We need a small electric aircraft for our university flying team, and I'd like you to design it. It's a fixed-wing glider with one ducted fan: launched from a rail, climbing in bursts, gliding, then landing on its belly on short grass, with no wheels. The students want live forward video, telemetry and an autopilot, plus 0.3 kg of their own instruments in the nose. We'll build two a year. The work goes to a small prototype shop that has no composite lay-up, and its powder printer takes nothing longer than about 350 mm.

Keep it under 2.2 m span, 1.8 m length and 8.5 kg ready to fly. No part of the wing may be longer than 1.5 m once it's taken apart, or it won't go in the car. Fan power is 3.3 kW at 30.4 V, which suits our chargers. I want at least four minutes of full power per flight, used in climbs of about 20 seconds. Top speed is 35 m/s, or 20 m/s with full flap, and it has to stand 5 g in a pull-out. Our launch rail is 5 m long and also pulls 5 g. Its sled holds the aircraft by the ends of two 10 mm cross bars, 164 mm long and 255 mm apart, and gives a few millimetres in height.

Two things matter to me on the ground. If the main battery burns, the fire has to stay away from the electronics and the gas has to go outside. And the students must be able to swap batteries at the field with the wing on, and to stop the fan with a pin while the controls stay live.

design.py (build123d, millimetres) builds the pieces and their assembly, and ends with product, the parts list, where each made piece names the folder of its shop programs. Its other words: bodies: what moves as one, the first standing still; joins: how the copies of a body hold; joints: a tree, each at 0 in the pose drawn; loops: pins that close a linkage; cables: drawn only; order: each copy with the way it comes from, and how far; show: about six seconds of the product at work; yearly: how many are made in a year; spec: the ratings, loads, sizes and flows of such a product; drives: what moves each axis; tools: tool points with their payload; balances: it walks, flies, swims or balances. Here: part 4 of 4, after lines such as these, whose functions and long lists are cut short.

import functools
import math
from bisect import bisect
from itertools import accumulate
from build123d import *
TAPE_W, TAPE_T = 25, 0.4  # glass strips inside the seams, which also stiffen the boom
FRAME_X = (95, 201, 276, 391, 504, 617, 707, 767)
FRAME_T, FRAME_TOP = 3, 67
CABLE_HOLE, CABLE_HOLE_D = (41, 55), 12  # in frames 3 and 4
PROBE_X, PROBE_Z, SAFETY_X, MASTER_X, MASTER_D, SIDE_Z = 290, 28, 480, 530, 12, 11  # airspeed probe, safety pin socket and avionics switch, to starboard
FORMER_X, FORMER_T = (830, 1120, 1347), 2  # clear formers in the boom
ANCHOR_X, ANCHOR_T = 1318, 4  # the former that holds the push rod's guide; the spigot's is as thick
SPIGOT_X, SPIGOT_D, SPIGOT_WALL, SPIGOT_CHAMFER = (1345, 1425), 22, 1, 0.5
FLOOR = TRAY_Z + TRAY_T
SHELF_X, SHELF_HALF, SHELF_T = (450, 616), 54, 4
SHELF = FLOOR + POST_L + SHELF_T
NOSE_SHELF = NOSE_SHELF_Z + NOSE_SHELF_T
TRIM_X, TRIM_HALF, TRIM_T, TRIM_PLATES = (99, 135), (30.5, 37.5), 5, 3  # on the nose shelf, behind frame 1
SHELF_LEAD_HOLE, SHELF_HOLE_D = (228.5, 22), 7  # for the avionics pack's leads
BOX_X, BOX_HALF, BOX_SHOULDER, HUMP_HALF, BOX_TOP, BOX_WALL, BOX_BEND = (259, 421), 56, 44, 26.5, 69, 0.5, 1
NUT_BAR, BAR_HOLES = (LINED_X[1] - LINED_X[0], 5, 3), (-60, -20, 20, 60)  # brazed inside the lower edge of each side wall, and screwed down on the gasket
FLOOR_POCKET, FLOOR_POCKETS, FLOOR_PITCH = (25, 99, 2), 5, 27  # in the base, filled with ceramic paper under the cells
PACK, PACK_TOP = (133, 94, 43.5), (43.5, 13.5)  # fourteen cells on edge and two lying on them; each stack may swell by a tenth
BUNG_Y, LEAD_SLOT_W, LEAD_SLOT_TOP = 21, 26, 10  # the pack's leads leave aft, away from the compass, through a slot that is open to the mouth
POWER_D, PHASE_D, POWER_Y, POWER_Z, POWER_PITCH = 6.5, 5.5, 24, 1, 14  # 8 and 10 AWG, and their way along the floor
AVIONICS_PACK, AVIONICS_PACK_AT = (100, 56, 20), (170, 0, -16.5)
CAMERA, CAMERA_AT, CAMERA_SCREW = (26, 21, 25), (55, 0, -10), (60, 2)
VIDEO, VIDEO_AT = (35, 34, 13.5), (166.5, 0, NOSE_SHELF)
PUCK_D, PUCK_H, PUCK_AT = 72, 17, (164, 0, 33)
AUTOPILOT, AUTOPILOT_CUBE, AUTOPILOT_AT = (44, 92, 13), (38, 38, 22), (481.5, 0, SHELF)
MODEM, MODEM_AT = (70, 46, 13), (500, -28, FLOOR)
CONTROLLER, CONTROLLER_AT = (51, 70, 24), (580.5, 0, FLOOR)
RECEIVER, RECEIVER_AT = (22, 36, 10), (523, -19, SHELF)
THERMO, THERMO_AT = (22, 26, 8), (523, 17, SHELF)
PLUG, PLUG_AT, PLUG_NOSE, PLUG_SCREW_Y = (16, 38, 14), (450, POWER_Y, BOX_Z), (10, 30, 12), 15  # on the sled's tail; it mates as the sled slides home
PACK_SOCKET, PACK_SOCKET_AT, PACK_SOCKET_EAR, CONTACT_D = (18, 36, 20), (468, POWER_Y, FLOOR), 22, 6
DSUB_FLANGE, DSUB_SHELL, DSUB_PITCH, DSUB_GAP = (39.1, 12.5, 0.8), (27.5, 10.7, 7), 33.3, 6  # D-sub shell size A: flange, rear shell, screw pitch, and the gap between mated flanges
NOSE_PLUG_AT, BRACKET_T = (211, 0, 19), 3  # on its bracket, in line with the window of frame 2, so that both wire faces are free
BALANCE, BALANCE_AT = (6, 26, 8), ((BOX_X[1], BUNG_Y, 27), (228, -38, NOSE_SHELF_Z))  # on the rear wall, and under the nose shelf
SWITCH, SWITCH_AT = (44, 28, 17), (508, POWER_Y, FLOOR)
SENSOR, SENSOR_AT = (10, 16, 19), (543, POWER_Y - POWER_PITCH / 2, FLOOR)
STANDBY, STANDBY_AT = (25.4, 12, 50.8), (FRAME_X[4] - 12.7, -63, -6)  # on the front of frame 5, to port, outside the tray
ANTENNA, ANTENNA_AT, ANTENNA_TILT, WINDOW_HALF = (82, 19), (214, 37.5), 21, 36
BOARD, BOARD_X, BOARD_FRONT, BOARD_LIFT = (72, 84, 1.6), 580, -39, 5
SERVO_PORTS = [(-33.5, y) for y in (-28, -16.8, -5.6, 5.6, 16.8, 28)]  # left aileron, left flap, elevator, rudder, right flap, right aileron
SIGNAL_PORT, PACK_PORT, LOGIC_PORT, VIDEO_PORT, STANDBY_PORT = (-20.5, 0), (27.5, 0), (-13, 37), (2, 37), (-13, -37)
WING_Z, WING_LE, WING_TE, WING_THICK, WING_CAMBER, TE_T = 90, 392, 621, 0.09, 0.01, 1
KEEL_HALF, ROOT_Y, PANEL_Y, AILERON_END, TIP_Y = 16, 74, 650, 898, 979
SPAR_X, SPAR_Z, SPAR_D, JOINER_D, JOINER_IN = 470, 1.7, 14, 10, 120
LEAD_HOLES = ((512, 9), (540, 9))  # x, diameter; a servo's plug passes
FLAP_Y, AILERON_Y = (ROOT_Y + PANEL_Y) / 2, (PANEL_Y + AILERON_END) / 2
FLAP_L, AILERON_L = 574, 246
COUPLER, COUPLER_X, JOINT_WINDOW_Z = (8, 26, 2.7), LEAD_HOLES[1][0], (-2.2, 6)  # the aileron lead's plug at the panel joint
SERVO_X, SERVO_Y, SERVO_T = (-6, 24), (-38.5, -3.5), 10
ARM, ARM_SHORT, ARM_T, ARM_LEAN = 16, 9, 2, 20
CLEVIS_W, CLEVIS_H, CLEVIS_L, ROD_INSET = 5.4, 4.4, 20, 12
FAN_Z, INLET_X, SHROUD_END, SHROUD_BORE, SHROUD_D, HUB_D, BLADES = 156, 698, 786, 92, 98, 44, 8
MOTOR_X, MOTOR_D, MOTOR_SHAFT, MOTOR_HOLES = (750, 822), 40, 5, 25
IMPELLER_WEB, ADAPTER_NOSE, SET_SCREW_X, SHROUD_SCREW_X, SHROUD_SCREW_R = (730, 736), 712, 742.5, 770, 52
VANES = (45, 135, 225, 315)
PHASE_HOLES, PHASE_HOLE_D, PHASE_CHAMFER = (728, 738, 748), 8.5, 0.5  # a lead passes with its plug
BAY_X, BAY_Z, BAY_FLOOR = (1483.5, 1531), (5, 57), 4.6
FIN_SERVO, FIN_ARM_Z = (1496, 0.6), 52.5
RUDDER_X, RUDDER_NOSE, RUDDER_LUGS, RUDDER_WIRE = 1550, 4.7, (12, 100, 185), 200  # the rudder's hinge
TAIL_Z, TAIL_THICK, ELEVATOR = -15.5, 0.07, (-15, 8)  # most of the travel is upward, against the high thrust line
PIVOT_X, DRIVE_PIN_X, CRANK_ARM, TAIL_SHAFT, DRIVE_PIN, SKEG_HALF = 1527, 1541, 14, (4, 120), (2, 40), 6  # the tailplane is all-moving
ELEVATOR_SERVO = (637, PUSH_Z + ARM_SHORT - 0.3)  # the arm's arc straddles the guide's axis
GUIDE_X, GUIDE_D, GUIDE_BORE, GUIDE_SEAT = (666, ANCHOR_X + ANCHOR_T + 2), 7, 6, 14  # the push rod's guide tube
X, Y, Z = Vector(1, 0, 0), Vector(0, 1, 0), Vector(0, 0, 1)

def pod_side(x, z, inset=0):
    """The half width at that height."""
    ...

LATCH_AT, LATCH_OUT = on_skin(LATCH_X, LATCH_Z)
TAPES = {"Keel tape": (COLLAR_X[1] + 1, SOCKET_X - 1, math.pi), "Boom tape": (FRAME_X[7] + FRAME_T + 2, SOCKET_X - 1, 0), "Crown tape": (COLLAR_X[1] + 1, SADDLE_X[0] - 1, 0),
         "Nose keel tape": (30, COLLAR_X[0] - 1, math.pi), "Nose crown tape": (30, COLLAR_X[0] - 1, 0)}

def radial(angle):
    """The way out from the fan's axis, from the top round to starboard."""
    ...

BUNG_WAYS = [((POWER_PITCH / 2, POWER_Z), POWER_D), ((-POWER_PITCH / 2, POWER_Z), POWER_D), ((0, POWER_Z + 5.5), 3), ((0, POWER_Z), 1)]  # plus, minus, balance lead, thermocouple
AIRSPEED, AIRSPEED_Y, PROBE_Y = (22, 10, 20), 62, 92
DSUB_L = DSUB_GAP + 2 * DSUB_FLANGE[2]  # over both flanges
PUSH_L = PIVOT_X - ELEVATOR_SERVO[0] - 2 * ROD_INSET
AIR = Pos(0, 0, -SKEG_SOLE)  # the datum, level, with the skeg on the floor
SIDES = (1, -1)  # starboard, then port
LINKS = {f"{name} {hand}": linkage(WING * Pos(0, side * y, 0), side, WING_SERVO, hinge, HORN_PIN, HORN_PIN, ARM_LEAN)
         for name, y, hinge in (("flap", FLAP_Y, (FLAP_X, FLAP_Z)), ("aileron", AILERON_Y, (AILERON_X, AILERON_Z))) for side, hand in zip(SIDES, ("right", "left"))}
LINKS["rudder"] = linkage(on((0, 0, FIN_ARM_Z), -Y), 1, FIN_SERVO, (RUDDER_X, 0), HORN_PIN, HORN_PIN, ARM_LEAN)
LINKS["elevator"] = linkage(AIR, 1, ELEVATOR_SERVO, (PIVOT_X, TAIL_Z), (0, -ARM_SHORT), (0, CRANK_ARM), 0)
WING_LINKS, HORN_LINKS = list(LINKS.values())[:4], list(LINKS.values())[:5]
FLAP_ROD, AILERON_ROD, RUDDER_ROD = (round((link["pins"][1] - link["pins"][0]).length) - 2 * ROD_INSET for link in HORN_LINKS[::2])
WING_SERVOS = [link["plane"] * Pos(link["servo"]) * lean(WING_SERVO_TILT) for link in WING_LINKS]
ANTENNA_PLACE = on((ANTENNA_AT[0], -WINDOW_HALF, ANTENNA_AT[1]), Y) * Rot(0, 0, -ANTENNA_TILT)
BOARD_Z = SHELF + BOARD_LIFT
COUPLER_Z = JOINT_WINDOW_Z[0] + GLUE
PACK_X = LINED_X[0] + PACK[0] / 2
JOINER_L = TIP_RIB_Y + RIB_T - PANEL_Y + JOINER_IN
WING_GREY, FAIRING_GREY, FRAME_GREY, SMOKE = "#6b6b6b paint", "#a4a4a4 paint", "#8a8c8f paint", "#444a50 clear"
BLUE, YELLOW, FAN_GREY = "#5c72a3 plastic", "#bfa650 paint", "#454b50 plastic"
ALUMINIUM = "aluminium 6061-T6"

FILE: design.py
MADE = {
    ("PETG", SMOKE): ["Pod right", "Pod left", "Nose right", "Nose left"],
    ("acrylic", SMOKE): ["Nose window"],
    ("PC", "clear"): ["Antenna former", "Guide former", "Anchor former", "Spigot former"],
    ("PC", "#a5b1d6 plastic"): ["Antenna card"],
    ("ASA", "#6b6b6b plastic"): ["Inner top skin", "Inner bottom skin right", "Inner bottom skin left", "Outer top skin right", "Outer top skin left", "Outer bottom skin right", "Outer bottom skin left", "Servo lid"],
    ("ASA", "#c4c4c4 plastic"): ["Fence"],
    ("PA12", WING_GREY): ["Root stub", "Wing tip right", "Wing tip left", "Flap half A", "Flap half B", "Aileron", "Fin", "Rudder", "Tail half"],
    ("PA12", FAIRING_GREY): ["Saddle", "Saddle tail", "Nacelle"],
    ("PA12", "#8a8c8f plastic"): ["Wing keel", "Inner joint rib", "Outer joint rib right", "Outer joint rib left", "Servo tray", "Hinge lug", "Servo mount", "Puck stand", "Air scoop", "Plug bracket"],
    ("PA12", "#1d2420 plastic"): ["Collar", "Boom socket"],
    ("stainless steel 304", "#86ab80 paint"): ["Enclosure", "Front wall", "Rear wall", "Nut bar"],
    ("foam", "#d9d4c7 plastic"): ["Inner core right", "Inner core left", "Outer core right", "Outer core left"],
    ("PA12", BLUE): ["Camera bracket"],
    ("plywood", FRAME_GREY): ["Frame 1", "Frame 2", "Frame 3", "Frame 5"],
    ("plywood", "#c0823a paint"): ["Floor tray"],
    ("plywood", YELLOW): ["Rack shelf"],
    ("brass C260", "brass"): ["Trim plate"],
    ("plywood", "plywood"): ["Inner rib", "Outer rib C"],
    ("spruce", "spruce"): ["Flap web", "Aileron web"],
    (ALUMINIUM, "#3f7f4c anodised"): ["Battery base"],
    ("phenolic laminate", "#6b6b6b plastic"): ["Horn"],
    (ALUMINIUM, "#8a8c8f aluminium"): ["Frame 4", "Frame 6", "Frame 7", "Frame 8", "Wing plate", "Rod seat", "Vent tube", "Bellcrank"],
    (ALUMINIUM, "#bfa650 anodised"): ["Post", "Spigot", "Shelf block", "Nose shelf"],
    (ALUMINIUM, "#8a1f9a anodised"): ["Cup washer"],
    ("aluminium 7075-T6", "#8a1f9a anodised"): ["Launch rod"],
    ("spring steel", "steel"): ["Drive pin"],
    (ALUMINIUM, "#a9c4d2 anodised"): ["Pylon"],
    ("stainless steel 304", "stainless steel"): ["Flap wire", "Aileron wire", "Rudder wire", "Strap", "Pack tray", "Fan guard"],
    ("FR4", "green"): ["Power board"]}
STANDARD = {
    "ISO10642 M4x8": ["Spigot screw"], "ISO7380 M3x20": ["Trim screw"], "ISO7380 M3x6": ["Latch screw", "Strap screw", "Tray screw"], "ISO7380 M3x10": ["Shelf screw", "Base screw", "Socket screw"], "ISO7380 M3x12": ["Post foot screw", "Board screw"], "ISO10642 M3x16": ["Nose shelf screw"],
    "ISO4762 M3x8": ["Motor screw", "Bracket screw"], "ISO4762 M3x10": ["Shroud screw"], "ISO4762 M3x16": ["Front rod screw", "Nacelle screw"], "ISO4762 M3x25": ["Rear rod screw"], "ISO4762 M3x35": ["Spinner screw"],
    "ISO4762 M4x10": ["Pylon screw"], "ISO4032 M3": ["Enclosure nut"], "ISO4762 M5x20": ["Wing bolt"], "ISO10642 M2x6": ["Bar screw"], "ISO10642 M3x8": ["Enclosure screw", "Plug screw"], "ISO10642 M3x25": ["Saddle screw"],
    "ISO7045 M2x5": ["Camera screw"], "TAPPING 2.2x6.5": ["Lid screw", "Servo screw", "Guard screw"], "ISO4026 M3x4": ["Set screw"], "ISO4032 M8": ["Impeller nut"], "ISO4035 M2.5": ["Lock nut"], "ISO7089 M5": ["Wing washer"],
    "CLINCH M5": ["Wing nut plate"], "INSERT M3x4": ["Insert"], "ISO2338 6x24": ["Wing dowel"], "ISO2338 4x24": ["Panel dowel"], "ISO2338 4x30": ["Flap dowel"],
    f"ROD M2.5x{FLAP_ROD}": ["Flap rod"], f"ROD M2.5x{AILERON_ROD}": ["Aileron rod"], f"ROD M2.5x{RUDDER_ROD}": ["Rudder rod"]}


def thread(d, start, end, male=False):
    return {"male": male, "d": d, "pitch": {2: 0.4, 2.5: 0.45, 3: 0.5, 4: 0.7, 8: 1.25}[d], "from": list(start), "to": list(end)}


MOTOR = "brushless inrunner motor 4072, 1400 KV, 8S, 3.3 kW, 110 A, with two 625 ball bearings"
SERVO = "thin wing servo 30 x 10 x 35, digital, metal gears, ball raced, 6 V, 1.2 A stall, 0.75 N m, 0.12 s per 60 deg"
BOUGHT = {  # what it is sold as, material, finish, grams
    "Propulsion pack": ("lithium polymer pack 8S2P 30.4 V 9000 mAh 274 Wh, with 150 A fuse link, balance lead and thermistor", "lithium polymer", "#2f3a55 plastic", 1500),
    "Avionics pack": ("lithium polymer pack 4S 14.8 V 3000 mAh 44 Wh, with protection, balance lead and thermistor", "lithium polymer", "#2f3a55 plastic", 240),
    # The liners and the gasket are cut to shape by their supplier
    "Front liner": ("ceramic fibre board 13 mm, cut for the front", "ceramic fibre", "white", 24),
    "Rear liner": ("ceramic fibre board 13 mm, cut for the rear", "ceramic fibre", "white", 23),
    "Top liner": ("ceramic fibre board 13 mm, cut for the top", "ceramic fibre", "white", 24),
    "Side liner right": ("ceramic fibre paper 3 mm, cut for the side with the vent", "ceramic fibre", "white", 8),
    "Side liner left": ("ceramic fibre paper 3 mm, cut for the side", "ceramic fibre", "white", 8),
    "Floor liner": ("ceramic fibre paper 2 mm, cut for the base's pockets", "ceramic fibre", "white", 1),
    "Base gasket": ("ceramic fibre paper 1 mm, cut for the box's mouth", "ceramic fibre", "white", 3.6),
    "Tray pad": ("silicone sponge strip 12 x 4, self-adhesive, 50 long", "silicone foam", "grey rubber", 0.6),
    "Side pad": ("silicone sponge strip 24 x 8, self-adhesive, 60 long", "silicone foam", "grey rubber", 3),
    "Top pad": ("silicone sponge strip 24 x 5, self-adhesive, 60 long", "silicone foam", "grey rubber", 2),
    "End pad": ("silicone sponge strip 24 x 2.5, self-adhesive, 60 long", "silicone foam", "grey rubber", 1),
    "Vent seal": ("silicone sponge washer 16 x 24 x 5, self-adhesive", "silicone foam", "grey rubber", 0.4),
    "Lead bung": ("split silicone cable seal with a shoulder, for an open slot of 26 x 15, four ways", "silicone", "#86ab80 rubber", 8),
    **{name: (f"cured glass-fibre strip {TAPE_W} x {TAPE_T}, cut to {last - first}", "glass fibre", SMOKE, round(TAPE_W * TAPE_T * (last - first) * 0.0018, 1)) for name, (first, last, _) in TAPES.items()},
    "Nose plug": ("combination D-sub plug and socket 11W1, shell size A, one coaxial and ten 7.5 A contacts, latching, with M3 posts", "PA6", "black plastic", 14),
    "Balance socket": ("keyed balance socket, JST-XH, with its cap", "PA6", "white plastic", 1.5),
    "Avionics switch": ("sealed rocker switch 12 mm, sunk in its bezel, 24 V 10 A", "PA6", "black plastic", 5),
    "Shelf grommet": ("rubber grommet 5 for a hole of 7 in 5 mm plate", "rubber", "black rubber", 0.2),
    "Pack plug": ("blind-mate drawer plug, keyed and touch-proof, two 150 A contacts and two type K contacts, floating on M3 bushes", "PA6", "#d8b020 plastic", 20),
    "Pack socket": ("blind-mate drawer socket, two 150 A contacts and two type K contacts", "PA6", "#d8b020 plastic", 20),
    "Safety switch": ("safety power switch 60 V 140 A, anti-spark, held open by a pull pin, with screw terminals", "PA6", "black plastic", 45),
    "Safety socket": ("pull-pin socket for the safety power switch, 8 mm", "brass", "black plastic", 3),
    "Current sensor": ("through-hole Hall current sensor 200 A, with a 60 V sense lead", "PA6", "black plastic", 18),
    "Standby converter": ("isolated converter 18 to 36 V to 13.2 V, 60 W, with an input fuse and two in-line ideal diodes", "aluminium", BLUE, 35),
    "Speed controller": ("brushless speed controller 8S 130 A, with heat sink and capacitors for long leads", "aluminium", BLUE, 125),
    "Autopilot": ("autopilot on its carrier, 5 V 2.5 W, with inertial sensors and barometer", "ABS", BLUE, 73),
    "Modem": ("telemetry modem 915 MHz 1 W, 5 V, two antenna ports", "aluminium", BLUE, 35),
    "Receiver": ("radio control receiver 2.4 GHz, 5 V, with built-in antenna", "ABS", BLUE, 12),
    "Thermocouple amplifier": ("two-channel type K thermocouple amplifier, 5 V", "ABS", BLUE, 8),
    "Airspeed sensor": ("digital airspeed sensor, 5 V", "ABS", BLUE, 6),
    "Airspeed probe": ("pitot-static probe 4 mm, right-angled", "aluminium", "aluminium", 3),
    "Positioning puck": ("CAN RTK positioning receiver with compass, 5 V 1 W", "ABS", BLUE, 55),
    "Video transmitter": ("video transmitter 5.8 GHz, 7 to 26 V 6 W, with built-in antenna", "aluminium", BLUE, 30),
    "Camera": ("video camera 21 mm, with a 70 degree pinhole lens and M2 side holes", "ABS", BLUE, 12),
    "Antenna": ("flexible printed antenna 915 MHz, self-adhesive", "polyimide", "#a5b1d6 plastic", 1),
    "Motor case": (MOTOR, "aluminium", FAN_GREY, 60), "Motor stator": (MOTOR, "copper", "copper", 165), "Motor rotor": (MOTOR, "steel", "steel", 85), "Motor bearing": (MOTOR, "steel", "steel", 5),
    "Fan shroud": ("shroud with vanes of a 90 mm ducted fan kit", "PA6-GF30", FAN_GREY, 115),
    "Impeller": ("balanced eight-blade impeller of a 90 mm ducted fan kit", "PA6-GF30", FAN_GREY, 38),
    "Adapter": ("shaft adapter 5 mm to M8 of a 90 mm ducted fan kit", "aluminium", "aluminium", 7),
    "Spinner": ("spinner of a 90 mm ducted fan kit", "aluminium", FAN_GREY, 16),
    "Servo": (SERVO, "aluminium", "#e00808 plastic", 21), "Servo arm": (SERVO, "steel", "#e00808 plastic", 2), "Short servo arm": (SERVO, "steel", "#e00808 plastic", 1.7),
    "Clevis": ("clevis M2.5, aluminium, for a 2 mm pin screw", "aluminium", "aluminium", 0.7),
    "Clevis screw": ("clevis pin screw, plain shank 2 x 3.8, tip M2", "steel", "steel", 0.2),
    "Push rod": (f"aluminium tube push rod 5 x 0.5 x {PUSH_L}, with M2.5 ends", "aluminium", "aluminium", 18),
    "Guide tube": (f"carbon tube {GUIDE_D} x {GUIDE_BORE} x {GUIDE_X[1] - GUIDE_X[0]}", "carbon fibre", "#70757a plastic", 10),
    "Main spar": (f"carbon tube 14 x 10 x {2 * PANEL_Y}", "carbon fibre", "black plastic", 152),
    "Outer spar": (f"carbon tube 10 x 8 x {JOINER_L}, ground to telescope", "carbon fibre", "black plastic", 16),
    "Tail shaft": (f"carbon rod 4 x {TAIL_SHAFT[1]}, ground", "carbon fibre", "black plastic", 3),
    "Tail bush": ("flanged plain bush 4 x 5.5 x 4, flange 9.5, plastic", "filled pa6 with solid lubricant", "dark grey plastic", 0.12),
    "Lead coupler": ("keyed three-pin servo plug and socket, 3 A", "PA6", "black plastic", 0.8),
    "Grommet": ("rubber grommet 10 for a hole of 12 in 3 mm plate", "rubber", "black rubber", 0.4),
    "Tray nut": ("flanged mounting nut M3 for plywood, aluminium", "aluminium", "aluminium", 0.4),
    "Seat spacer": ("aluminium round spacer M3 x 8, plain, outside 6", "aluminium", "aluminium", 0.4),
    "Board spacer": ("aluminium round spacer M3 x 5, plain, outside 6", "aluminium", "aluminium", 0.3)}
THREADS = {
    "Tray nut": [thread(3, (0, 0, -1), (0, 0, 4))],
    "Pack plug": [thread(3, (0, side * PLUG_SCREW_Y, 0), (0, side * PLUG_SCREW_Y, 6)) for side in SIDES],
    "Nose plug": [thread(3, (0, side * DSUB_PITCH / 2, 0), (DSUB_GAP, side * DSUB_PITCH / 2, 0)) for side in SIDES],
    "Camera": [thread(2, *((CAMERA_SCREW[0] - CAMERA_AT[0], side * (CAMERA[1] / 2 - depth), CAMERA_SCREW[1] - CAMERA_AT[2]) for depth in (0, 5))) for side in SIDES],
    "Motor case": [thread(3, *((MOTOR_X[0] + depth, side * MOTOR_HOLES / 2, 0) for depth in (0, 6))) for side in SIDES],
    "Fan shroud": [thread(3, *(X * SHROUD_SCREW_X + radial(angle) * (SHROUD_D / 2 - depth) for depth in (0, 10))) for angle in VANES[:2]],
    "Adapter": [thread(8, (ADAPTER_NOSE, 0, 0), (IMPELLER_WEB[0] + 2, 0, 0), True), thread(3, (ADAPTER_NOSE, 0, 0), (ADAPTER_NOSE + 12, 0, 0)), thread(3, (SET_SCREW_X, 0, 7), (SET_SCREW_X, 0, MOTOR_SHAFT / 2))],
    "Clevis": [thread(2.5, (CLEVIS_L, 0, 0), (ROD_INSET - 1.5, 0, 0)), thread(2, (0, -ARM_T / 2 - 0.1, 0), (0, -CLEVIS_W / 2, 0))],
    "Clevis screw": [thread(2, (0, 0, -(CLEVIS_W + ARM_T) / 2 - 0.1), (0, 0, -CLEVIS_W), True)],
    "Push rod": [thread(2.5, (0, 0, 0), (0, 0, -10), True), thread(2.5, (0, 0, -PUSH_L), (0, 0, 10 - PUSH_L), True)]}
pieces = {name: {"folder": name.lower().replace(" ", "_"), "material": material, "finish": finish} for (material, finish), names in MADE.items() for name in names}
pieces |= {name: {"bought": sold_as} for sold_as, names in STANDARD.items() for name in names}
pieces |= {name: dict(zip(("bought", "material", "finish", "grams"), entry)) for name, entry in BOUGHT.items()}
for name, threads in THREADS.items():
    pieces[name]["threads"] = threads


def some(name, *numbers):
    return [f"{name}-{n}" for n in numbers]


def point(at, base=AIR):
    return [round(v, 3) for v in (base * Pos(at)).position]


def way_of(place, way):
    return [round(v, 4) for v in (place * Pos(way)).position - place.position]


def put(copies, way=None, travel=40):
    step = {"put": [copies] if isinstance(copies, str) else copies}
    return step if way is None else step | {"from": list(way), "travel": travel}


def led(copies, *moves):
    return put(copies) | {"path": [list(move) for move in moves]}


def group(name, *steps_):
    return {"group": name, "steps": list(steps_)}


def bonded(copy, *others):
    return [[copy, other, "glue"] for other in others]


# Axes: what moves, its travel (trailing edge down or to starboard is positive), and the rod that drives it
SURFACES = {f"flap {hand}": ([f"Flap half A-{n}", f"Flap half B-{n}", f"Flap dowel-{n}", f"Flap wire-{n}", f"Horn-{n}"], (-5, 45), f"Flap rod-{n}") for n, hand in ((1, "right"), (2, "left"))}
SURFACES |= {f"aileron {hand}": ([f"Aileron-{n}", f"Aileron wire-{n}", f"Horn-{n + 2}"], (-18, 11), f"Aileron rod-{n}") for n, hand in ((1, "right"), (2, "left"))}
SURFACES["rudder"] = (["Rudder-1", "Rudder wire-1", "Horn-5"], (-25, 25), "Rudder rod-1")
SURFACES["elevator"] = (["Tail half-1", "Tail half-2", "Bellcrank-1", "Tail shaft-1", "Drive pin-1"], ELEVATOR, "Push rod-1")
SERVO_RATED, SERVO_STALL, SERVO_SPEED = 0.25, 0.75, 500
bodies = {"airframe": ["Floor tray-1"], "fan": ["Motor rotor-1", "Adapter-1", "Set screw-1", "Impeller-1", "Impeller nut-1", "Spinner-1", "Spinner screw-1"]}
joints = [{"name": "fan", "type": "hinge", "on": "airframe", "moves": "fan", "at": point((MOTOR_X[0], 0, FAN_Z)), "axis": [-1, 0, 0]}]  # anticlockwise from ahead, so that drag tightens the impeller's nut
drives = [{"joint": "fan", "by": ["Motor stator-1", "Motor rotor-1"], "rated": 0.72, "peak": 0.86, "speed": 38000 * 6}]  # at 110 A, and at the controller's 130 A
loops = []
for n, (name, (copies, travel, rod)) in enumerate(SURFACES.items(), 1):
    plane, ratio = LINKS[name]["plane"], CRANK_ARM / ARM_SHORT if name == "elevator" else 1
    axis, (first, second), arm = way_of(plane, Y), LINKS[name]["pins"], "Short servo arm-1" if name == "elevator" else f"Servo arm-{n}"
    bodies |= {name: copies, f"{name} arm": [arm], f"{name} rod": [rod, *(copy for piece in ("Clevis", "Clevis screw", "Lock nut") for copy in some(piece, 2 * n - 1, 2 * n))]}
    joints += [{"name": name, "type": "hinge", "on": "airframe", "moves": name, "at": point(LINKS[name]["hinge"], plane), "axis": axis, "range": list(travel)},
               {"name": f"{name} servo", "type": "hinge", "on": "airframe", "moves": f"{name} arm", "at": point(LINKS[name]["servo"], plane), "axis": axis},
               {"name": f"{name} clevis", "type": "hinge", "on": f"{name} arm", "moves": f"{name} rod", "at": point(first, plane), "axis": axis}]
    loops.append({"between": [f"{name} rod", name], "at": point(second, plane), "axis": axis})
    drives.append({"joint": name, "by": [f"Servo-{n}", arm], "rated": round(SERVO_RATED * ratio, 2), "peak": round(SERVO_STALL * ratio, 2), "speed": round(SERVO_SPEED / ratio)})

FLOOR_LINERS, RUDDER_LUG_COPIES = some("Floor liner", *range(1, FLOOR_POCKETS + 1)), some("Hinge lug", 13, 14, 15)

# Glue is epoxy; on the PETG shells it is methacrylate, and on the liners ceramic cement
# Of the nose plug and the lead couplers only one half is fixed; each mated pair is one piece
# The nut bars are silver-brazed by torch
joins = [
    *bonded("Floor tray-1", "Frame 3-1", "Frame 4-1", "Frame 5-1", "Frame 6-1", "Collar-1", "Servo mount-1", *some("Tray nut", 1, 2, 7, 8), "Safety switch-1", "Current sensor-1", "Speed controller-1", "Modem-1"),
    *bonded("Rack shelf-1", *some("Tray nut", 3, 4, 5, 6), "Autopilot-1", "Receiver-1", "Thermocouple amplifier-1"),
    *[join for half in ("Pod right-1", "Pod left-1") for join in bonded(half, *[f"Frame {n}-1" for n in range(3, 9)], "Collar-1", "Antenna former-1", "Guide former-1", "Anchor former-1", "Spigot former-1", "Boom socket-1", "Keel tape-1", "Boom tape-1", "Crown tape-1")],
    *bonded("Keel tape-1", *[f"Frame {n}-1" for n in range(3, 9)], "Antenna former-1", "Guide former-1", "Anchor former-1", "Spigot former-1"),
    *bonded("Boom tape-1", "Guide former-1", "Anchor former-1", "Spigot former-1"), *bonded("Crown tape-1", "Frame 3-1"),
    *[join for half in ("Nose right-1", "Nose left-1") for join in bonded(half, "Nose keel tape-1", "Nose crown tape-1")],
    *[["Enclosure-1", wall, "weld"] for wall in ("Front wall-1", "Rear wall-1")], *[["Enclosure-1", bar, "solder"] for bar in some("Nut bar", 1, 2)],
    *bonded("Battery base-1", *FLOOR_LINERS, "Base gasket-1"), *bonded("Rear wall-1", "Balance socket-1"), *bonded("Enclosure-1", "Front liner-1", "Rear liner-1", "Top liner-1", "Side liner right-1", "Side liner left-1"),
    *bonded("Side liner right-1", "Side pad-1"), *bonded("Side liner left-1", "Side pad-2"), *bonded("Top liner-1", "Top pad-1"), *bonded("Rear liner-1", "End pad-1"),
    *bonded("Vent tube-1", "Frame 4-1", "Vent seal-1"), *bonded("Air scoop-1", "Pod right-1"),
    *bonded("Pod right-1", "Pod left-1", "Vent tube-1", "Safety socket-1", "Avionics switch-1"), *bonded("Nose right-1", "Nose left-1", "Nose window-1"), *bonded("Nose left-1", "Nose window-1"),
    *bonded("Frame 5-1", "Standby converter-1"), *bonded("Wing plate-1", "Frame 6-1", "Frame 7-1"), *bonded("Guide tube-1", "Servo mount-1", "Anchor former-1"), *bonded("Airspeed sensor-1", "Frame 3-1", "Airspeed probe-1"),
    *bonded("Nose shelf-1", "Frame 1-1", "Frame 2-1", "Shelf block-1", "Camera bracket-1", "Video transmitter-1", "Puck stand-1", "Plug bracket-1", "Balance socket-2", *some("Tray pad", 1, 2)), *bonded("Puck stand-1", "Positioning puck-1"),
    *bonded("Antenna card-1", "Frame 2-1", "Antenna-1"), *bonded("Antenna former-1", "Antenna-2"),
    *bonded("Wing keel-1", "Root stub-1", "Root stub-2", "Main spar-1", "Wing dowel-1", "Wing dowel-2"), *bonded("Saddle-1", "Root stub-1", "Root stub-2"),
    *[[f"Clevis screw-{n}", f"Clevis-{n}", "glue"] for n in range(1, 13)], *bonded("Motor case-1", *some("Motor screw", 1, 2)), *bonded("Adapter-1", "Set screw-1", "Spinner screw-1"),
    *bonded("Fin-1", "Spigot-1", *RUDDER_LUG_COPIES), *bonded("Rudder-1", "Rudder wire-1", "Horn-5"),
    *[join for pin in ("Tail shaft-1", "Drive pin-1") for join in bonded(pin, "Tail half-1", "Tail half-2", "Bellcrank-1")],
    *[[f"Insert-{n}", holder, "press"] for n, holder in enumerate(["Inner joint rib-1", "Outer joint rib right-1", "Inner joint rib-2", "Outer joint rib left-1", "Wing keel-1", "Collar-1"], 1)],
    *[[f"{name}-{n}", holder, "press"] for name, holder in (("Wing nut plate", "Wing plate-1"), ("Tail bush", "Fin-1")) for n in (1, 2)]]


def servo_steps(n):
    """A wing servo, its lid and its linkage, all from below."""
    down, out = way_of(WING_SERVOS[n - 1], -Z), Y * WING_LINKS[n - 1]["hand"]
    return [put([f"Servo-{n}", f"Servo arm-{n}"], down), put(some("Servo screw", 2 * n - 1, 2 * n), down), put(f"Servo lid-{n}", down), put(some("Lid screw", 2 * n - 1, 2 * n), down), *link_steps(n, -Z, out)]


def link_steps(n, way, out):
    name, (_, _, rod) = list(SURFACES.items())[n - 1]
    along = way_of(LINKS[name]["clevises"][0], X)
    return [group(f"{name} link", put(rod), *[put(f"{piece}-{2 * n - end}", Vector(along) * (1 - 2 * end), 15) for piece in ("Lock nut", "Clevis") for end in (1, 0)]), put(f"@{name} link", way, 30), put(some("Clevis screw", 2 * n - 1, 2 * n), out, 12)]


wing_steps = []
for n, side, hand in ((1, 1, "right"), (2, -1, "left")):
    out = Y * side
    flap_lugs, aileron_lugs = some("Hinge lug", *range(4 * n - 3, 4 * n + 1)), some("Hinge lug", 7 + 2 * n, 8 + 2 * n)
    inner, inner_skins = [f"Inner rib-{n}", f"Inner core {hand}-1", f"Inner joint rib-{n}"], [f"Inner top skin-{n}", f"Inner bottom skin {hand}-1"]
    outer, outer_skins = [f"Outer joint rib {hand}-1", f"Outer core {hand}-1", f"Outer rib C-{n}"], [f"Outer {k} skin {hand}-1" for k in ("top", "bottom")]
    joins += [*bonded("Main spar-1", f"Root stub-{n}", *inner), *bonded(f"Root stub-{n}", inner[0]), *bonded(f"Flap web-{n}", *inner, *flap_lugs), *bonded(inner[1], f"Servo tray-{n}", *inner[::2]), *bonded(inner[-1], f"Lead coupler-{n}"),
              *[join for skin in inner_skins for join in bonded(skin, *inner, f"Flap web-{n}")], *bonded(*inner_skins), *bonded(*outer_skins),
              *bonded(f"Outer spar-{n}", *outer), *bonded(f"Aileron web-{n}", *outer[:2], *aileron_lugs), *bonded(outer[1], f"Servo tray-{n + 2}", *outer[::2]), *bonded(outer[0], f"Panel dowel-{n}"),
              *[join for skin in outer_skins for join in bonded(skin, *outer, f"Aileron web-{n}", f"Wing tip {hand}-1", f"Fence-{n}")],
              *[join for half in "AB" for join in bonded(f"Flap half {half}-{n}", f"Flap dowel-{n}", f"Flap wire-{n}", f"Horn-{n}")], *bonded(f"Flap half A-{n}", f"Flap half B-{n}"),
              *bonded(f"Aileron-{n}", f"Aileron wire-{n}", f"Horn-{n + 2}")]
    wing_steps += [
        put(inner[0], out, PANEL_Y), put(inner[1], Z), put(f"Servo tray-{n}", -Z), put(inner[2], out), put(f"Insert-{2 * n - 1}", -Z, 10), put(f"Lead coupler-{n}", out, 30), put(f"Flap web-{n}", X), put(inner_skins[0], Z), put(inner_skins[1], -Z),
        group(f"flap {hand}", put(f"Flap half A-{n}"), put(f"Flap dowel-{n}", -Y), put(f"Horn-{n}", -Y), put(f"Flap half B-{n}", -Y), put(flap_lugs, (-0.94, 0, -0.34), 20), put(f"Flap wire-{n}", Y, FLAP_L + 10)),
        put(f"@flap {hand}", X), *servo_steps(n),
        group(f"panel {hand}", put(f"Outer spar-{n}"), put(outer[0], out, 270), put(outer[1], Z), put(f"Servo tray-{n + 2}", -Z), put(outer[2], out), put(f"Insert-{2 * n}", -Z, 10), put(f"Panel dowel-{n}", -out),
              put(f"Aileron web-{n}", X), put(outer_skins[0], Z), put(outer_skins[1], -Z), put(f"Wing tip {hand}-1", out), put(f"Fence-{n}", -X, 90),
              group(f"aileron {hand}", put(f"Aileron-{n}"), put(f"Horn-{n + 2}", -Z), put(aileron_lugs, -X, 20), put(f"Aileron wire-{n}", Y, AILERON_L + 10)), put(f"@aileron {hand}", X, 70), *servo_steps(n + 2)),
        put(f"@panel {hand}", out, JOINER_IN + 20), put(f"Strap-{n}", -Z), put(some("Strap screw", 2 * n - 1, 2 * n), -Z)]

order = [
    put("Floor tray-1"), put("Frame 5-1", X, 130), put("Standby converter-1", -X), put(some("Post", *range(1, 7)), Z, 100), put(some("Post foot screw", *range(1, 7)), -Z),
    group("frame 4", put("Frame 4-1"), put("Grommet-1", -X, 10), put("Rod seat-1", -X), put("Launch rod-1", -X), put(some("Front rod screw", 1, 2), X)), put("@frame 4", -X, 170),
    put("Frame 3-1", -X, 60), put("Airspeed sensor-1", Y), put(some("Tray nut", 1, 2, 7, 8), -Z),
    group("collar", put("Collar-1"), put("Insert-6", LATCH_OUT, 10)), put("@collar", -X),
    group("frame 6", put("Frame 6-1"), put(some("Seat spacer", 1, 2), X), put("Rod seat-2", X), put("Launch rod-2", X), put(some("Rear rod screw", 1, 2), -X)), put("@frame 6", X),
    group("elevator servo", put("Servo mount-1"), put(["Servo-6", "Short servo arm-1"], Z), put(some("Servo screw", 11, 12), Z), put("Clevis-11", X), put("Clevis screw-11", Y, 12)), put("@elevator servo", X, 60),
    group("wing plate", put("Wing plate-1"), put(some("Wing nut plate", 1, 2), -Z)), put("@wing plate", X),
    group("fan unit", put("Fan shroud-1"),
          group("motor", put(["Motor case-1", "Motor stator-1", "Motor rotor-1", "Motor bearing-1", "Motor bearing-2"]), put("Adapter-1", -X), put("Set screw-1", Z, 10)), put("@motor", X, 90),
          put(some("Motor screw", 1, 2), -X, 70), put("Impeller-1", -X, 60), put("Impeller nut-1", -X), put("Spinner-1", -X), put("Spinner screw-1", -X, 50)),
    group("power pod", put("Nacelle-1"), put("@fan unit", -X, 180), *[put(f"Shroud screw-{n}", radial(angle)) for n, angle in enumerate(VANES[:2], 1)],
          put("Fan guard-1", -X), put(some("Guard screw", 1, 2, 3, 4), -X),
          put("Pylon-1", -Z), put(some("Nacelle screw", 1, 2), Y, 60), put("Frame 7-1", -X, 60), put(some("Pylon screw", 1, 2), -X), put("Frame 8-1", X, 120), put(some("Pylon screw", 3, 4), X)),
    put("@power pod", X, 60),
    put("Keel tape-1", -Z), group("aft antenna", put("Antenna former-1"), put("Antenna-2", -X)), put(["@aft antenna"], Z), put(["Guide former-1", "Anchor former-1", "Spigot former-1"], Z),
    put("Boom tape-1", X, 620), put("Crown tape-1", Z), put("Pod right-1", Y, 120), put("Boom socket-1", -Y, 60), put("Guide tube-1", X, 760), put("Pod left-1", -Y, 120),
    put(["Vent tube-1", "Safety socket-1", "Avionics switch-1", "Air scoop-1", "Airspeed probe-1"], Y, 60), put("Vent seal-1", -Y, 20),
    # The electrics go into the closed fuselage, and come out the same way: the shelf through the nose, all else through the wing's opening
    put(["Pack socket-1", "Current sensor-1", "Speed controller-1"], Z, 120), put(some("Socket screw", 1, 2), Z, 120),
    led("Safety switch-1", (0, 0, 24), (-30, 0, 0), (0, 0, 100)), led("Modem-1", (0, 0, 32), (-35, 0, 0), (0, 0, 90)),
    group("shelf", put("Rack shelf-1"), put(some("Tray nut", 3, 4, 5, 6), -Z), put(["Autopilot-1", "Receiver-1", "Thermocouple amplifier-1"], Z)), led("@shelf", (0, 0, 2), (-400, 0, 0)),
    put(some("Shelf screw", *range(1, 7)), Z, 90), put(some("Board spacer", 1, 2, 3, 4), Z, 90), put("Power board-1", Z, 90), put(some("Board screw", 1, 2, 3, 4), Z, 90),
    group("push rod", put("Push rod-1"), put("Lock nut-11", -X, 15), put("Lock nut-12", X, 15), put("Clevis-12", X, 15)), put("@push rod", X, 790), put("Spigot-1", X, 200), put("Spigot screw-1", Y), put("Fin-1", X, 150),
    put("Bellcrank-1", -Z), put("Clevis screw-12", Y), *[put(f"Tail bush-{n}", Y * side, 15) for n, side in ((1, 1), (2, -1))],
    group("rudder", put("Rudder-1"), put("Horn-5", Y), put(RUDDER_LUG_COPIES, -X, 20), put("Rudder wire-1", -Z, RUDDER_WIRE + 10)), put("@rudder", X),
    put(["Tail shaft-1", "Drive pin-1"], Y, 100), put("Tail half-1", Y, 100), put("Tail half-2", -Y, 100),
    put(["Servo-5", "Servo arm-5"], -Y), put(some("Servo screw", 9, 10), -Y), *link_steps(5, Y, Z),
    group("nose bay", put("Nose shelf-1"), put("Frame 2-1", -X, 140), put("Shelf grommet-1", Z, 10), put("Frame 1-1", -X), put("Shelf block-1", -Z), put("Video transmitter-1", Z, 90), put("Puck stand-1", Z, 90), put("Positioning puck-1", Z, 90),
          group("fore antenna", put("Antenna card-1"), put("Antenna-1", Y)), put("@fore antenna", way_of(ANTENNA_PLACE, X), 60), put("Camera bracket-1", -Z), put("Camera-1", -X), put("Camera screw-1", Y), put("Camera screw-2", -Y),
          put([*some("Tray pad", 1, 2), "Balance socket-2"], -Z), group("avionics pack", put("Pack tray-1"), put("Avionics pack-1", Z)), led("@avionics pack", (0, 0, -0.7), (-20.5, 0, 0), (0, 0, -40)), put(some("Tray screw", 1, 2, 3, 4), -Z),
          group("nose plug", put("Plug bracket-1"), put("Nose plug-1", X), put(some("Bracket screw", 1, 2), -X)), put("@nose plug", Z, 90),
          *[put(f"Trim plate-{n + 1}", -Y, 90) for n in range(TRIM_PLATES)], put(some("Trim screw", 1, 2), Z)),
    group("sled", put("Enclosure-1"), put(some("Nut bar", 1, 2), -Z), put("Front wall-1", -X), put("Rear wall-1", -Z, 90), put(["Front liner-1", "Rear liner-1"], -Z, 90),
          *[led(copy, (0, -side * NUT_BAR[1], 0), (0, 0, -90)) for side, copies in zip(SIDES, (("Side liner right-1", "Side pad-1"), ("Side liner left-1", "Side pad-2"))) for copy in copies],
          put("Top liner-1", -Z, 90), put(["Top pad-1", "End pad-1"], -Z, 90), put(["Propulsion pack-1", "Lead bung-1"], -Z, 90),
          group("base", put("Battery base-1"), put(FLOOR_LINERS, Z), put("Base gasket-1", Z)), put("@base", -Z),
          put(some("Enclosure screw", *range(1, 6)), -Z), put(some("Enclosure nut", *range(1, 6)), Z), put(some("Bar screw", *range(1, 9)), -Z),
          put("Pack plug-1", Z), put(some("Plug screw", 1, 2), -Z), put("Balance socket-1", X),
          put("@nose bay", -X, 60), put(some("Nose shelf screw", 1, 2), -Z)),
    put("@sled", -X, 250), put(some("Base screw", 1, 2), Z, 130),

    group("nose", put("Nose right-1"), put("Nose keel tape-1", Z, 15), put("Nose crown tape-1", -Z, 15), put("Nose left-1", -Y), put("Nose window-1", -X)), put("@nose", -X, 220), put("Latch screw-1", LATCH_OUT, 15),
    group("wing", put("Saddle-1"), put("Root stub-1", Y, 80), put("Wing keel-1", -Z, 60), put("Root stub-2", -Y, 80), put("Main spar-1", Y, PANEL_Y + 100), put(some("Wing dowel", 1, 2), -X, 90), put("Insert-5", Z, 10), *wing_steps),
    led("@wing", (12, 0, 0), (0, 0, 4), (-2, 0, 60)), put(some("Wing washer", 1, 2), Z), put(some("Wing bolt", 1, 2), Z), put("Saddle tail-1", Z), put("Cup washer-1", Z), put("Saddle screw-1", Z)]


def cable(d, colour, *corners):
    """A lead along straight runs; each corner is rounded to four diameters, or as far as its runs allow."""
    spots = [Vector(corner) for corner in corners]
    runs = [b - a for a, b in zip(spots, spots[1:])]
    rooms = [run.length * (0.95 if k in (0, len(runs) - 1) else 0.49) for k, run in enumerate(runs)]
    ways = [run.normalized() for run in runs]
    through = [(spots[0], ways[0])]
    for k, spot in enumerate(spots[1:-1]):
        reach = min(*rooms[k:k + 2], 2 + 4 * d * math.tan(math.radians(ways[k].get_angle(ways[k + 1]) / 2)))
        through += [(spot - ways[k] * reach, ways[k]), (spot + ways[k + 1] * reach, ways[k + 1])]
    return {"d": d, "finish": f"{colour} rubber", "through": [["airframe", point(at), [round(v, 4) for v in way]] for at, way in (*through, (spots[-1], ways[-1]))]}


def cores(d, colours, *corners):
    """A flat lead, core beside core."""
    pitch = Vector(1, 1, 1) * (0.72 * d)
    return [cable(d, colour, *(Vector(corner) + pitch * (k - (len(colours) - 1) / 2) for corner in corners)) for k, colour in enumerate(colours)]


def ends(at, size):
    return at[0] - size[0] / 2, at[0] + size[0] / 2


def down_to(port, z):
    """From that height into a plug of the power board."""
    return (BOARD_X + port[0], port[1], z), (BOARD_X + port[0], port[1], BOARD_Z + BOARD[2])


def to_autopilot(end, y, z):
    """From that height into a socket in the front (-1) or the rear (1) of the autopilot."""
    x, clear = AUTOPILOT_AT[0] + end * AUTOPILOT[0] / 2, 5.5 if end > 0 else 15
    return (x + end * clear, y, z), (x + end * clear, y, SHELF + 8), (x - end * 3, y, SHELF + 8)


def past_battery(y, z, start=BOX_X[0]):
    """Through the cable holes of frames 3 and 4."""
    return [(x, CABLE_HOLE[0] + y, CABLE_HOLE[1] + z) for x in (start, BOX_X[1] - 8)]


def to_nose_plug(contact, run):
    """That far ahead of the sled's half of the nose plug, and straight into it."""
    x, y, z = NOSE_PLUG_AT[0] - DSUB_SHELL[2], NOSE_PLUG_AT[1] + DSUB_CONTACTS[contact], NOSE_PLUG_AT[2]
    return (x - run, y, z), (x, y, z)


def from_nose_plug(contact, run, y, z):
    """That far straight out of its other half, then up and aft past the battery."""
    x, across, high = NOSE_PLUG_AT[0] + DSUB_L + DSUB_SHELL[2], NOSE_PLUG_AT[1] + DSUB_CONTACTS[contact], NOSE_PLUG_AT[2]
    return (x, across, high), (x + run, across, high), *past_battery(y, z, x + run)


def from_pack(way, clear=7):
    """Aft through that way of the bung, and that far past the rear wall."""
    y, z = BUNG_WAYS[way][0]
    return [(x, BUNG_Y + y, z) for x in (PACK_X + PACK[0] / 2, BOX_X[1] + clear)]


def to_pack_plug(way):
    y, z = BUNG_WAYS[way][0]
    return [(ends(PLUG_AT, PLUG)[0] - run, POWER_Y + y, z) for run in (4.5, 0)]


def power_leads(side, colour):
    """Plus (1) or minus (-1): from the pack to its plug, from the socket to the safety switch, and on to the speed controller."""
    y, (fore, aft) = POWER_Y + side * POWER_PITCH / 2, ends(SWITCH_AT, SWITCH)
    return [cable(POWER_D, colour, *from_pack(side < 0), *to_pack_plug(side < 0)),
            *(cable(POWER_D, colour, *((x, y, POWER_Z) for x in run)) for run in ((SOCKET_END, fore), (aft, CONTROLLER_X)))]


def avionics_lead(side, colour):
    """Plus (1) or minus (-1): from the avionics pack up through the shelf, forward through frame 2, and round into the nose plug."""
    (x, y), apart = SHELF_LEAD_HOLE, side * 1.2
    turn, end = to_nose_plug(colour, 11 - apart)
    return cable(2.4, colour, (PACK_LEAD_X, y - apart, -9), (x, y - apart, -9), (x, y - apart, end[2]), (turn[0], y + 9 - side * 1.5, end[2]), turn, end)


def wing_lead(side, servo_y, hole, port):
    """From a wing servo to the board; the aileron's lead is parted at the panel joint."""
    (first, _), (x, _), z, low = LEAD_HOLES[0], LEAD_HOLES[hole], WING_Z + 2.1, WING_Z + COUPLER_Z + COUPLER[2] / 2
    start, home = (first, side * (servo_y + SERVO_Y[0]), z), [(x, side * 7, z), (x, side * 7, 66), *down_to(port, 55 - 3 * hole)]
    if not hole:
        return cores(1.2, SERVO_CORES, start, *home)
    outboard, inboard = ([(COUPLER_X, side * (PANEL_Y + way * (COUPLER[1] / 2 + run)), low) for run in (-1, 17)] for way in (1, -1))
    return cores(1.2, SERVO_CORES, start, (first, side * (PANEL_Y + 70), z), *outboard[::-1]) + cores(1.2, SERVO_CORES, *inboard, (x, side * (PANEL_Y - 70), z), *home)


def phase(x, y, rise, spread):
    under = FAN_Z - SHROUD_D / 2 - PHASE_D / 2 - 0.4
    return cable(PHASE_D, "black", (ends(CONTROLLER_AT, CONTROLLER)[1], y, 8), (635, y, 8), (695, 0, rise), (x, 0, rise), (x, 0, under), (x + 29, spread, under), (MOTOR_X[1] - 14, spread, under),
                 (MOTOR_X[1] - 14, spread, FAN_Z - math.sqrt(MOTOR_D ** 2 / 4 - spread ** 2)))


SERVO_CORES, LOGIC_CORES, POWER_CORES = ("black", "red", "grey"), ("red", "black", "black", "grey"), ("red", "black")
DSUB_CONTACTS = {"coax": -9, "bus": -2, "video": 3, "black": 8, "red": 10.4}  # across the nose plug
CONTROLLER_X, SOCKET_END, PACK_LEAD_X, MASTER_Y = ends(CONTROLLER_AT, CONTROLLER)[0], ends(PACK_SOCKET_AT, PACK_SOCKET)[1], ends(AVIONICS_PACK_AT, AVIONICS_PACK)[1], pod_side(MASTER_X, SIDE_Z) - 16
MODEM_X, VIDEO_X, THERMO_TOP = ends(MODEM_AT, MODEM), ends(VIDEO_AT, VIDEO), SHELF + THERMO[2] - 2.5
STANDBY_Y, UNDER_SHELF = STANDBY_AT[1] + STANDBY[1] / 2, SHELF - SHELF_T - 2.2

# Rails
#   30.4 V, 110 A: propulsion pack with its 150 A fuse link - 150 A drawer plug and socket - safety switch - speed controller, on 8 AWG; the minus lead passes through the current sensor.
#     The pair runs side by side from the pack's rear face aft, 240 and more behind the compass.
#     The autopilot reads the controller's thermocouple, and allows full power for 30 s at a time.
#   14.8 V, 4.2 A: avionics pack - nose plug - avionics switch in the starboard side - XT30 plug - 7 A fuse on the power board; the video transmitter (0.4 A) hangs on this rail behind a 1 A fuse.
#     A divider on the board gives the autopilot this rail's voltage, on the fourth core of its supply lead; it turns for home at 14.4 V, long before the pack's protection opens.
#   13.2 V, 4.5 A: standby converter, fed from the pack socket ahead of the safety switch. Its plus joins the avionics pack's at the avionics switch, and its minus goes to the board.
#     An ideal diode in the plus lead of each supply keeps the two apart, so the converter takes over only when the pack's voltage falls below its own.
#   6 V, 5 A: the board's first converter, for the left aileron, left flap and elevator servos (1.2 A each at stall), each behind its own 2 A fuse.
#   6 V, 5 A: its second converter, for the rudder, right flap and right aileron servos, fused likewise.
#   5 V, 5 A: its third converter, for the autopilot (1.5 A), which feeds the receiver, modem, positioning puck and sensors.
#     Its lead has a four-way plug (5 V, two grounds, pack voltage); the servos have three ways, the video two and the pulses seven, so only plugs with one pin-out are alike.
# Both packs are charged on the bench, at the pack plug, the nose plug and their balance sockets. At the field a second sled, not drawn, takes the first one's place, and the nose bay moves over to it.
#   Put the safety pin in, slide the nose off, part the nose plug, undo the two base screws and draw the sled forward; the pack plug parts by itself, and the wing stays on.
# Loads and inputs
#   Fan motor: three 10 AWG phases from the speed controller, up through the pylon; sensorless, no brake. The throttle comes from the autopilot.
#   Six servos, each with its own driver and potentiometer: a flat three-core lead to a keyed plug on the board, which takes the six pulses from the autopilot on one flat lead.
#   Positioning puck (CAN), airspeed sensor (I2C), current sensor, thermocouple amplifier, receiver and modem: a keyed lead each to the autopilot.
#   Thermocouples on the speed controller and the propulsion pack: to the amplifier. Antennas: coax to the modem. Camera: to the video transmitter.
# Leads also part at keyed in-line plugs at each wing servo, under the wing, in the boom, at the avionics pack and at the controller's phases, and have a loop of slack under the wing and in the nose; they are drawn taut and whole
cables = [
    *[lead for side, colour in zip(SIDES, POWER_CORES) for lead in power_leads(side, colour)],
    *[phase(x, *run) for x, run in zip(PHASE_HOLES, ((6, 36, -6), (13, 29, 6), (20, 22, 0)))],
    *[cable(1.8, colour, (SOCKET_END, y, 9), (x, y, 9), (x, y, UNDER_SHELF), (x, STANDBY_Y, UNDER_SHELF)) for colour, x, y in (("red", 481, POWER_Y + 4), ("black", 484.5, POWER_Y - 4))],
    cable(1.8, "red", (494, STANDBY_Y, UNDER_SHELF), (494, 47, UNDER_SHELF), (MASTER_X - 2, 54, SIDE_Z + 3.5), (MASTER_X - 2, MASTER_Y, SIDE_Z + 3.5)),
    cable(1.8, "black", (498, STANDBY_Y, 34), (498, -51, 34), (530, -44, 40), *down_to(STANDBY_PORT, 40)),
    cable(1.3, "black", (SAFETY_X, pod_side(SAFETY_X, SIDE_Z) - 12, SIDE_Z), (SAFETY_X, 54, SIDE_Z), (SWITCH_AT[0], 47, FLOOR + 12), (SWITCH_AT[0], POWER_Y + SWITCH[1] / 2 - 3, FLOOR + 12)),
    cable(3, "white", *from_pack(2, 17), (BOX_X[1] + 17, *BALANCE_AT[0][1:]), (BOX_X[1] + BALANCE[2] - 3, *BALANCE_AT[0][1:])),
    cable(2, "white", (PACK_LEAD_X, -17, -1), (BALANCE_AT[1][0], -17, -1), (BALANCE_AT[1][0], BALANCE_AT[1][1] + BALANCE[1] / 2, -1)),
    *[avionics_lead(side, colour) for side, colour in zip(SIDES, POWER_CORES)],
    cable(2.4, "red", *from_nose_plug("red", 9, -0.3, 1.3), (445, 59, 42), (466, 60, 15), (490, 51, 15), (MASTER_X - 2, 50, SIDE_Z), (MASTER_X - 2, MASTER_Y, SIDE_Z)),
    cable(2.4, "red", (MASTER_X + 2, MASTER_Y, SIDE_Z), (MASTER_X + 2, 51, SIDE_Z), (526, 44, 16), (526, 44, 44), (580, 30, 56), *down_to((PACK_PORT[0], 2.5), 56)),
    cable(2.4, "black", *from_nose_plug("black", 15, 0.5, -1.3), (455, 34, 50), (520, 30, 50), (580, 24, 53), *down_to((PACK_PORT[0], -2.5), 53)),
    *[core for side, y, hole, port in ((-1, AILERON_Y, 1, 0), (-1, FLAP_Y, 0, 1), (1, FLAP_Y, 0, 4), (1, AILERON_Y, 1, 5)) for core in wing_lead(side, y, hole, SERVO_PORTS[port])],
    *cores(1.2, SERVO_CORES, (ELEVATOR_SERVO[0] + 15, SERVO_Y[0], ELEVATOR_SERVO[1]), (ELEVATOR_SERVO[0] + 15, -50, ELEVATOR_SERVO[1]), (645, -48, 28), (628, -20, 45), (600, -18, 45), (580, -10, 50), *down_to(SERVO_PORTS[2], 50)),
    *cores(1.2, SERVO_CORES, (FIN_SERVO[0] + 9, -FIN_SERVO[1], FIN_ARM_Z + SERVO_Y[0]), (FIN_SERVO[0] + 9, -FIN_SERVO[1], BAY_Z[0] + 4.5), (BAY_X[0] + 4, -0.5, BAY_Z[0] + 4.5), (1460, -0.5, 3.3), (SPIGOT_X[0], 0, 3.3), (ANCHOR_X + 12, 0, 9), (ANCHOR_X - 20, 0, 9), (FORMER_X[1], 0, 15),
          (FORMER_X[0], 14, 30), (FRAME_X[6], 14, 40), (FRAME_X[5], 14, 45), (580, 10, 50), *down_to(SERVO_PORTS[3], 50)),
    cable(1.3, "grey", *down_to(SIGNAL_PORT, 46)[::-1], *to_autopilot(1, 0, 46)),
    *cores(1.3, LOGIC_CORES, *down_to(LOGIC_PORT, 43)[::-1], *to_autopilot(1, 36, 43)),
    cable(1.3, "black", (RECEIVER_AT[0], RECEIVER_AT[1] + 8, SHELF + RECEIVER[2] - 3), (RECEIVER_AT[0], RECEIVER_AT[1] + 8, 43), *to_autopilot(1, -12, 43)),
    cable(1.3, "black", (THERMO_AT[0], THERMO_AT[1] - 8, THERMO_TOP), (THERMO_AT[0], THERMO_AT[1] - 8, 43), *to_autopilot(1, 12, 43)),
    cable(1, "green", (THERMO_AT[0], THERMO_AT[1], THERMO_TOP), (THERMO_AT[0], THERMO_AT[1], 40), (522, 44, 40), (522, 44, 17), (540, 33, 12), (CONTROLLER_X, 32, 12)),
    cable(1, "green", *from_pack(3), *to_pack_plug(3)),
    cable(1, "green", (SOCKET_END, POWER_Y, POWER_Z), (SOCKET_END + 4.5, POWER_Y, POWER_Z), (SOCKET_END + 4.5, POWER_Y, 12), (516, 44, 12), (516, 44, 38), (THERMO_AT[0], THERMO_AT[1] + 8, 38), (THERMO_AT[0], THERMO_AT[1] + 8, THERMO_TOP)),
    cable(1.3, "black", (*SENSOR_AT[:2], FLOOR + SENSOR[2] - 3), (*SENSOR_AT[:2], 16), *to_autopilot(-1, 12, 16)),
    cable(1, "red", (ends(SWITCH_AT, SWITCH)[1], POWER_Y + POWER_PITCH / 2, POWER_Z + 5), (SENSOR_AT[0], POWER_Y + POWER_PITCH / 2, POWER_Z + 5), (SENSOR_AT[0], SENSOR_AT[1] + SENSOR[1] / 2, POWER_Z + 5)),
    cable(1.3, "grey", (CONTROLLER_X, 0, 10), *to_autopilot(-1, 0, 14)),
    cable(1.3, "black", (MODEM_X[1] - 3, MODEM_AT[1] + 6, FLOOR + 8), (MODEM_X[1] + 9, MODEM_AT[1] + 6, FLOOR + 8), (MODEM_X[1] + 9, MODEM_AT[1] + 6, 12), *to_autopilot(-1, -12, 12)),
    cable(1.4, "grey", (FORMER_X[0] - 0.3, -20, 13), (800, -20, 13), (695, -30, 18), (640, -42, 16), (600, -41, 4), (554, -37.5, -2), (546, -32, -2), (MODEM_X[1], -32, -2)),
    cable(1.4, "grey", (ANTENNA_AT[0], 1.3 - WINDOW_HALF, ANTENNA_AT[1]), (ANTENNA_AT[0], -27, ANTENNA_AT[1]), (FRAME_X[1] - 7, -27, NOSE_PLUG_AT[2] + 4), *to_nose_plug("coax", 10)),
    cable(1.4, "grey", *from_nose_plug("coax", 24, 0, -3.8), (438, 36, 46), (442, -24, 14), (452, -28, -2), (MODEM_X[0], -28, -2)),
    cable(2.5, "black", (PUCK_AT[0] + PUCK_D / 2 - 5, DSUB_CONTACTS["bus"], PUCK_AT[2]), *to_nose_plug("bus", 9)),
    cable(2.5, "black", *from_nose_plug("bus", 20, -3, 0), *to_autopilot(-1, 36, 52)),
    cable(1.3, "black", (PROBE_X + 5, AIRSPEED_Y - 2, PROBE_Z + AIRSPEED[2] / 2), (PROBE_X + 5, AIRSPEED_Y - 2, 48), *past_battery(0, 3.8, 320), *to_autopilot(-1, 24, 58)),
    cable(2, "red", (VIDEO_X[1] - 3, 6, NOSE_SHELF + 7), (VIDEO_X[1] + 4, 6, NOSE_SHELF + 7), *to_nose_plug("video", 7)),
    cable(2, "red", *from_nose_plug("video", 12, 3.2, 0.8), (455, 44, 46), (510, 40, 46), *down_to(VIDEO_PORT, 48)),
    cable(2, "black", (CAMERA_AT[0] + CAMERA[0] / 2 - 3, 0, CAMERA_AT[2] + 21), (FRAME_X[0] - 17, 0, CAMERA_AT[2] + 21), (FRAME_X[0] - 2, 0, 25), (VIDEO_X[0] + 5, 0, 27), (VIDEO_X[0] + 5, 0, NOSE_SHELF + VIDEO[2] - 3))]

PAYLOAD_AT = (sum(TRIM_X) / 2, 0, NOSE_SHELF)
product = {
    "name": "Ducted-fan glider UAV",
    "yearly": 2,
    "pieces": pieces, "bodies": bodies, "joins": joins, "joints": joints, "loops": loops, "drives": drives, "order": order, "cables": cables,
    "tools": [{"on": "Nose shelf-1", "at": point(PAYLOAD_AT), "payload_kg": 0.3}],  # carried in place of the trim plates
    "balances": True,  # it flies
    "show": [{"move": {"fan": 720, "flap right": 20, "flap left": 20}, "seconds": 1},
             {"move": {"fan": 2160, "elevator": ELEVATOR[0], "flap right": 0, "flap left": 0}, "seconds": 1, "steady": True},
             {"move": {"fan": 3600, "elevator": 0, "aileron right": -18, "aileron left": 11, "rudder": 25}, "seconds": 1, "steady": True},
             {"move": {"fan": 5040, "aileron right": 11, "aileron left": -18, "rudder": -25}, "seconds": 1, "steady": True},
             {"move": {"fan": 6120, "aileron right": 0, "aileron left": 0, "rudder": 0, "elevator": 8, "flap right": 45, "flap left": 45}, "seconds": 1, "steady": True},
             {"move": {"fan": 6480, "elevator": 0, "flap right": 0, "flap left": 0}, "seconds": 1}],
    "spec": {"size": [1617, 2000, 294], "grams": 6500, "volts": 30.4, "watts": 3300,
             "loads": [{"on": "Fan shroud-1", "newtons": 45, "way": [-1, 0, 0]},  # static thrust
                       *[{"on": f"Launch rod-{n}", "newtons": 190, "way": [-1, 0, 0]} for n in (1, 2)],  # launch at 5 g
                       {"on": "Nose shelf-1", "newtons": 60, "way": [0, 0, -1], "at": point(((FRAME_X[0] + FRAME_T + FRAME_X[1]) / 2, 0, NOSE_SHELF))},  # the nose bay in a pull-out at 5 g
                       *[{"joint": drive["joint"], "newton_metres": drive["peak"]} for drive in drives[1:]]]}}  # air loads that stall the servos; the autopilot keeps below 35 m/s, and below 20 with full flap
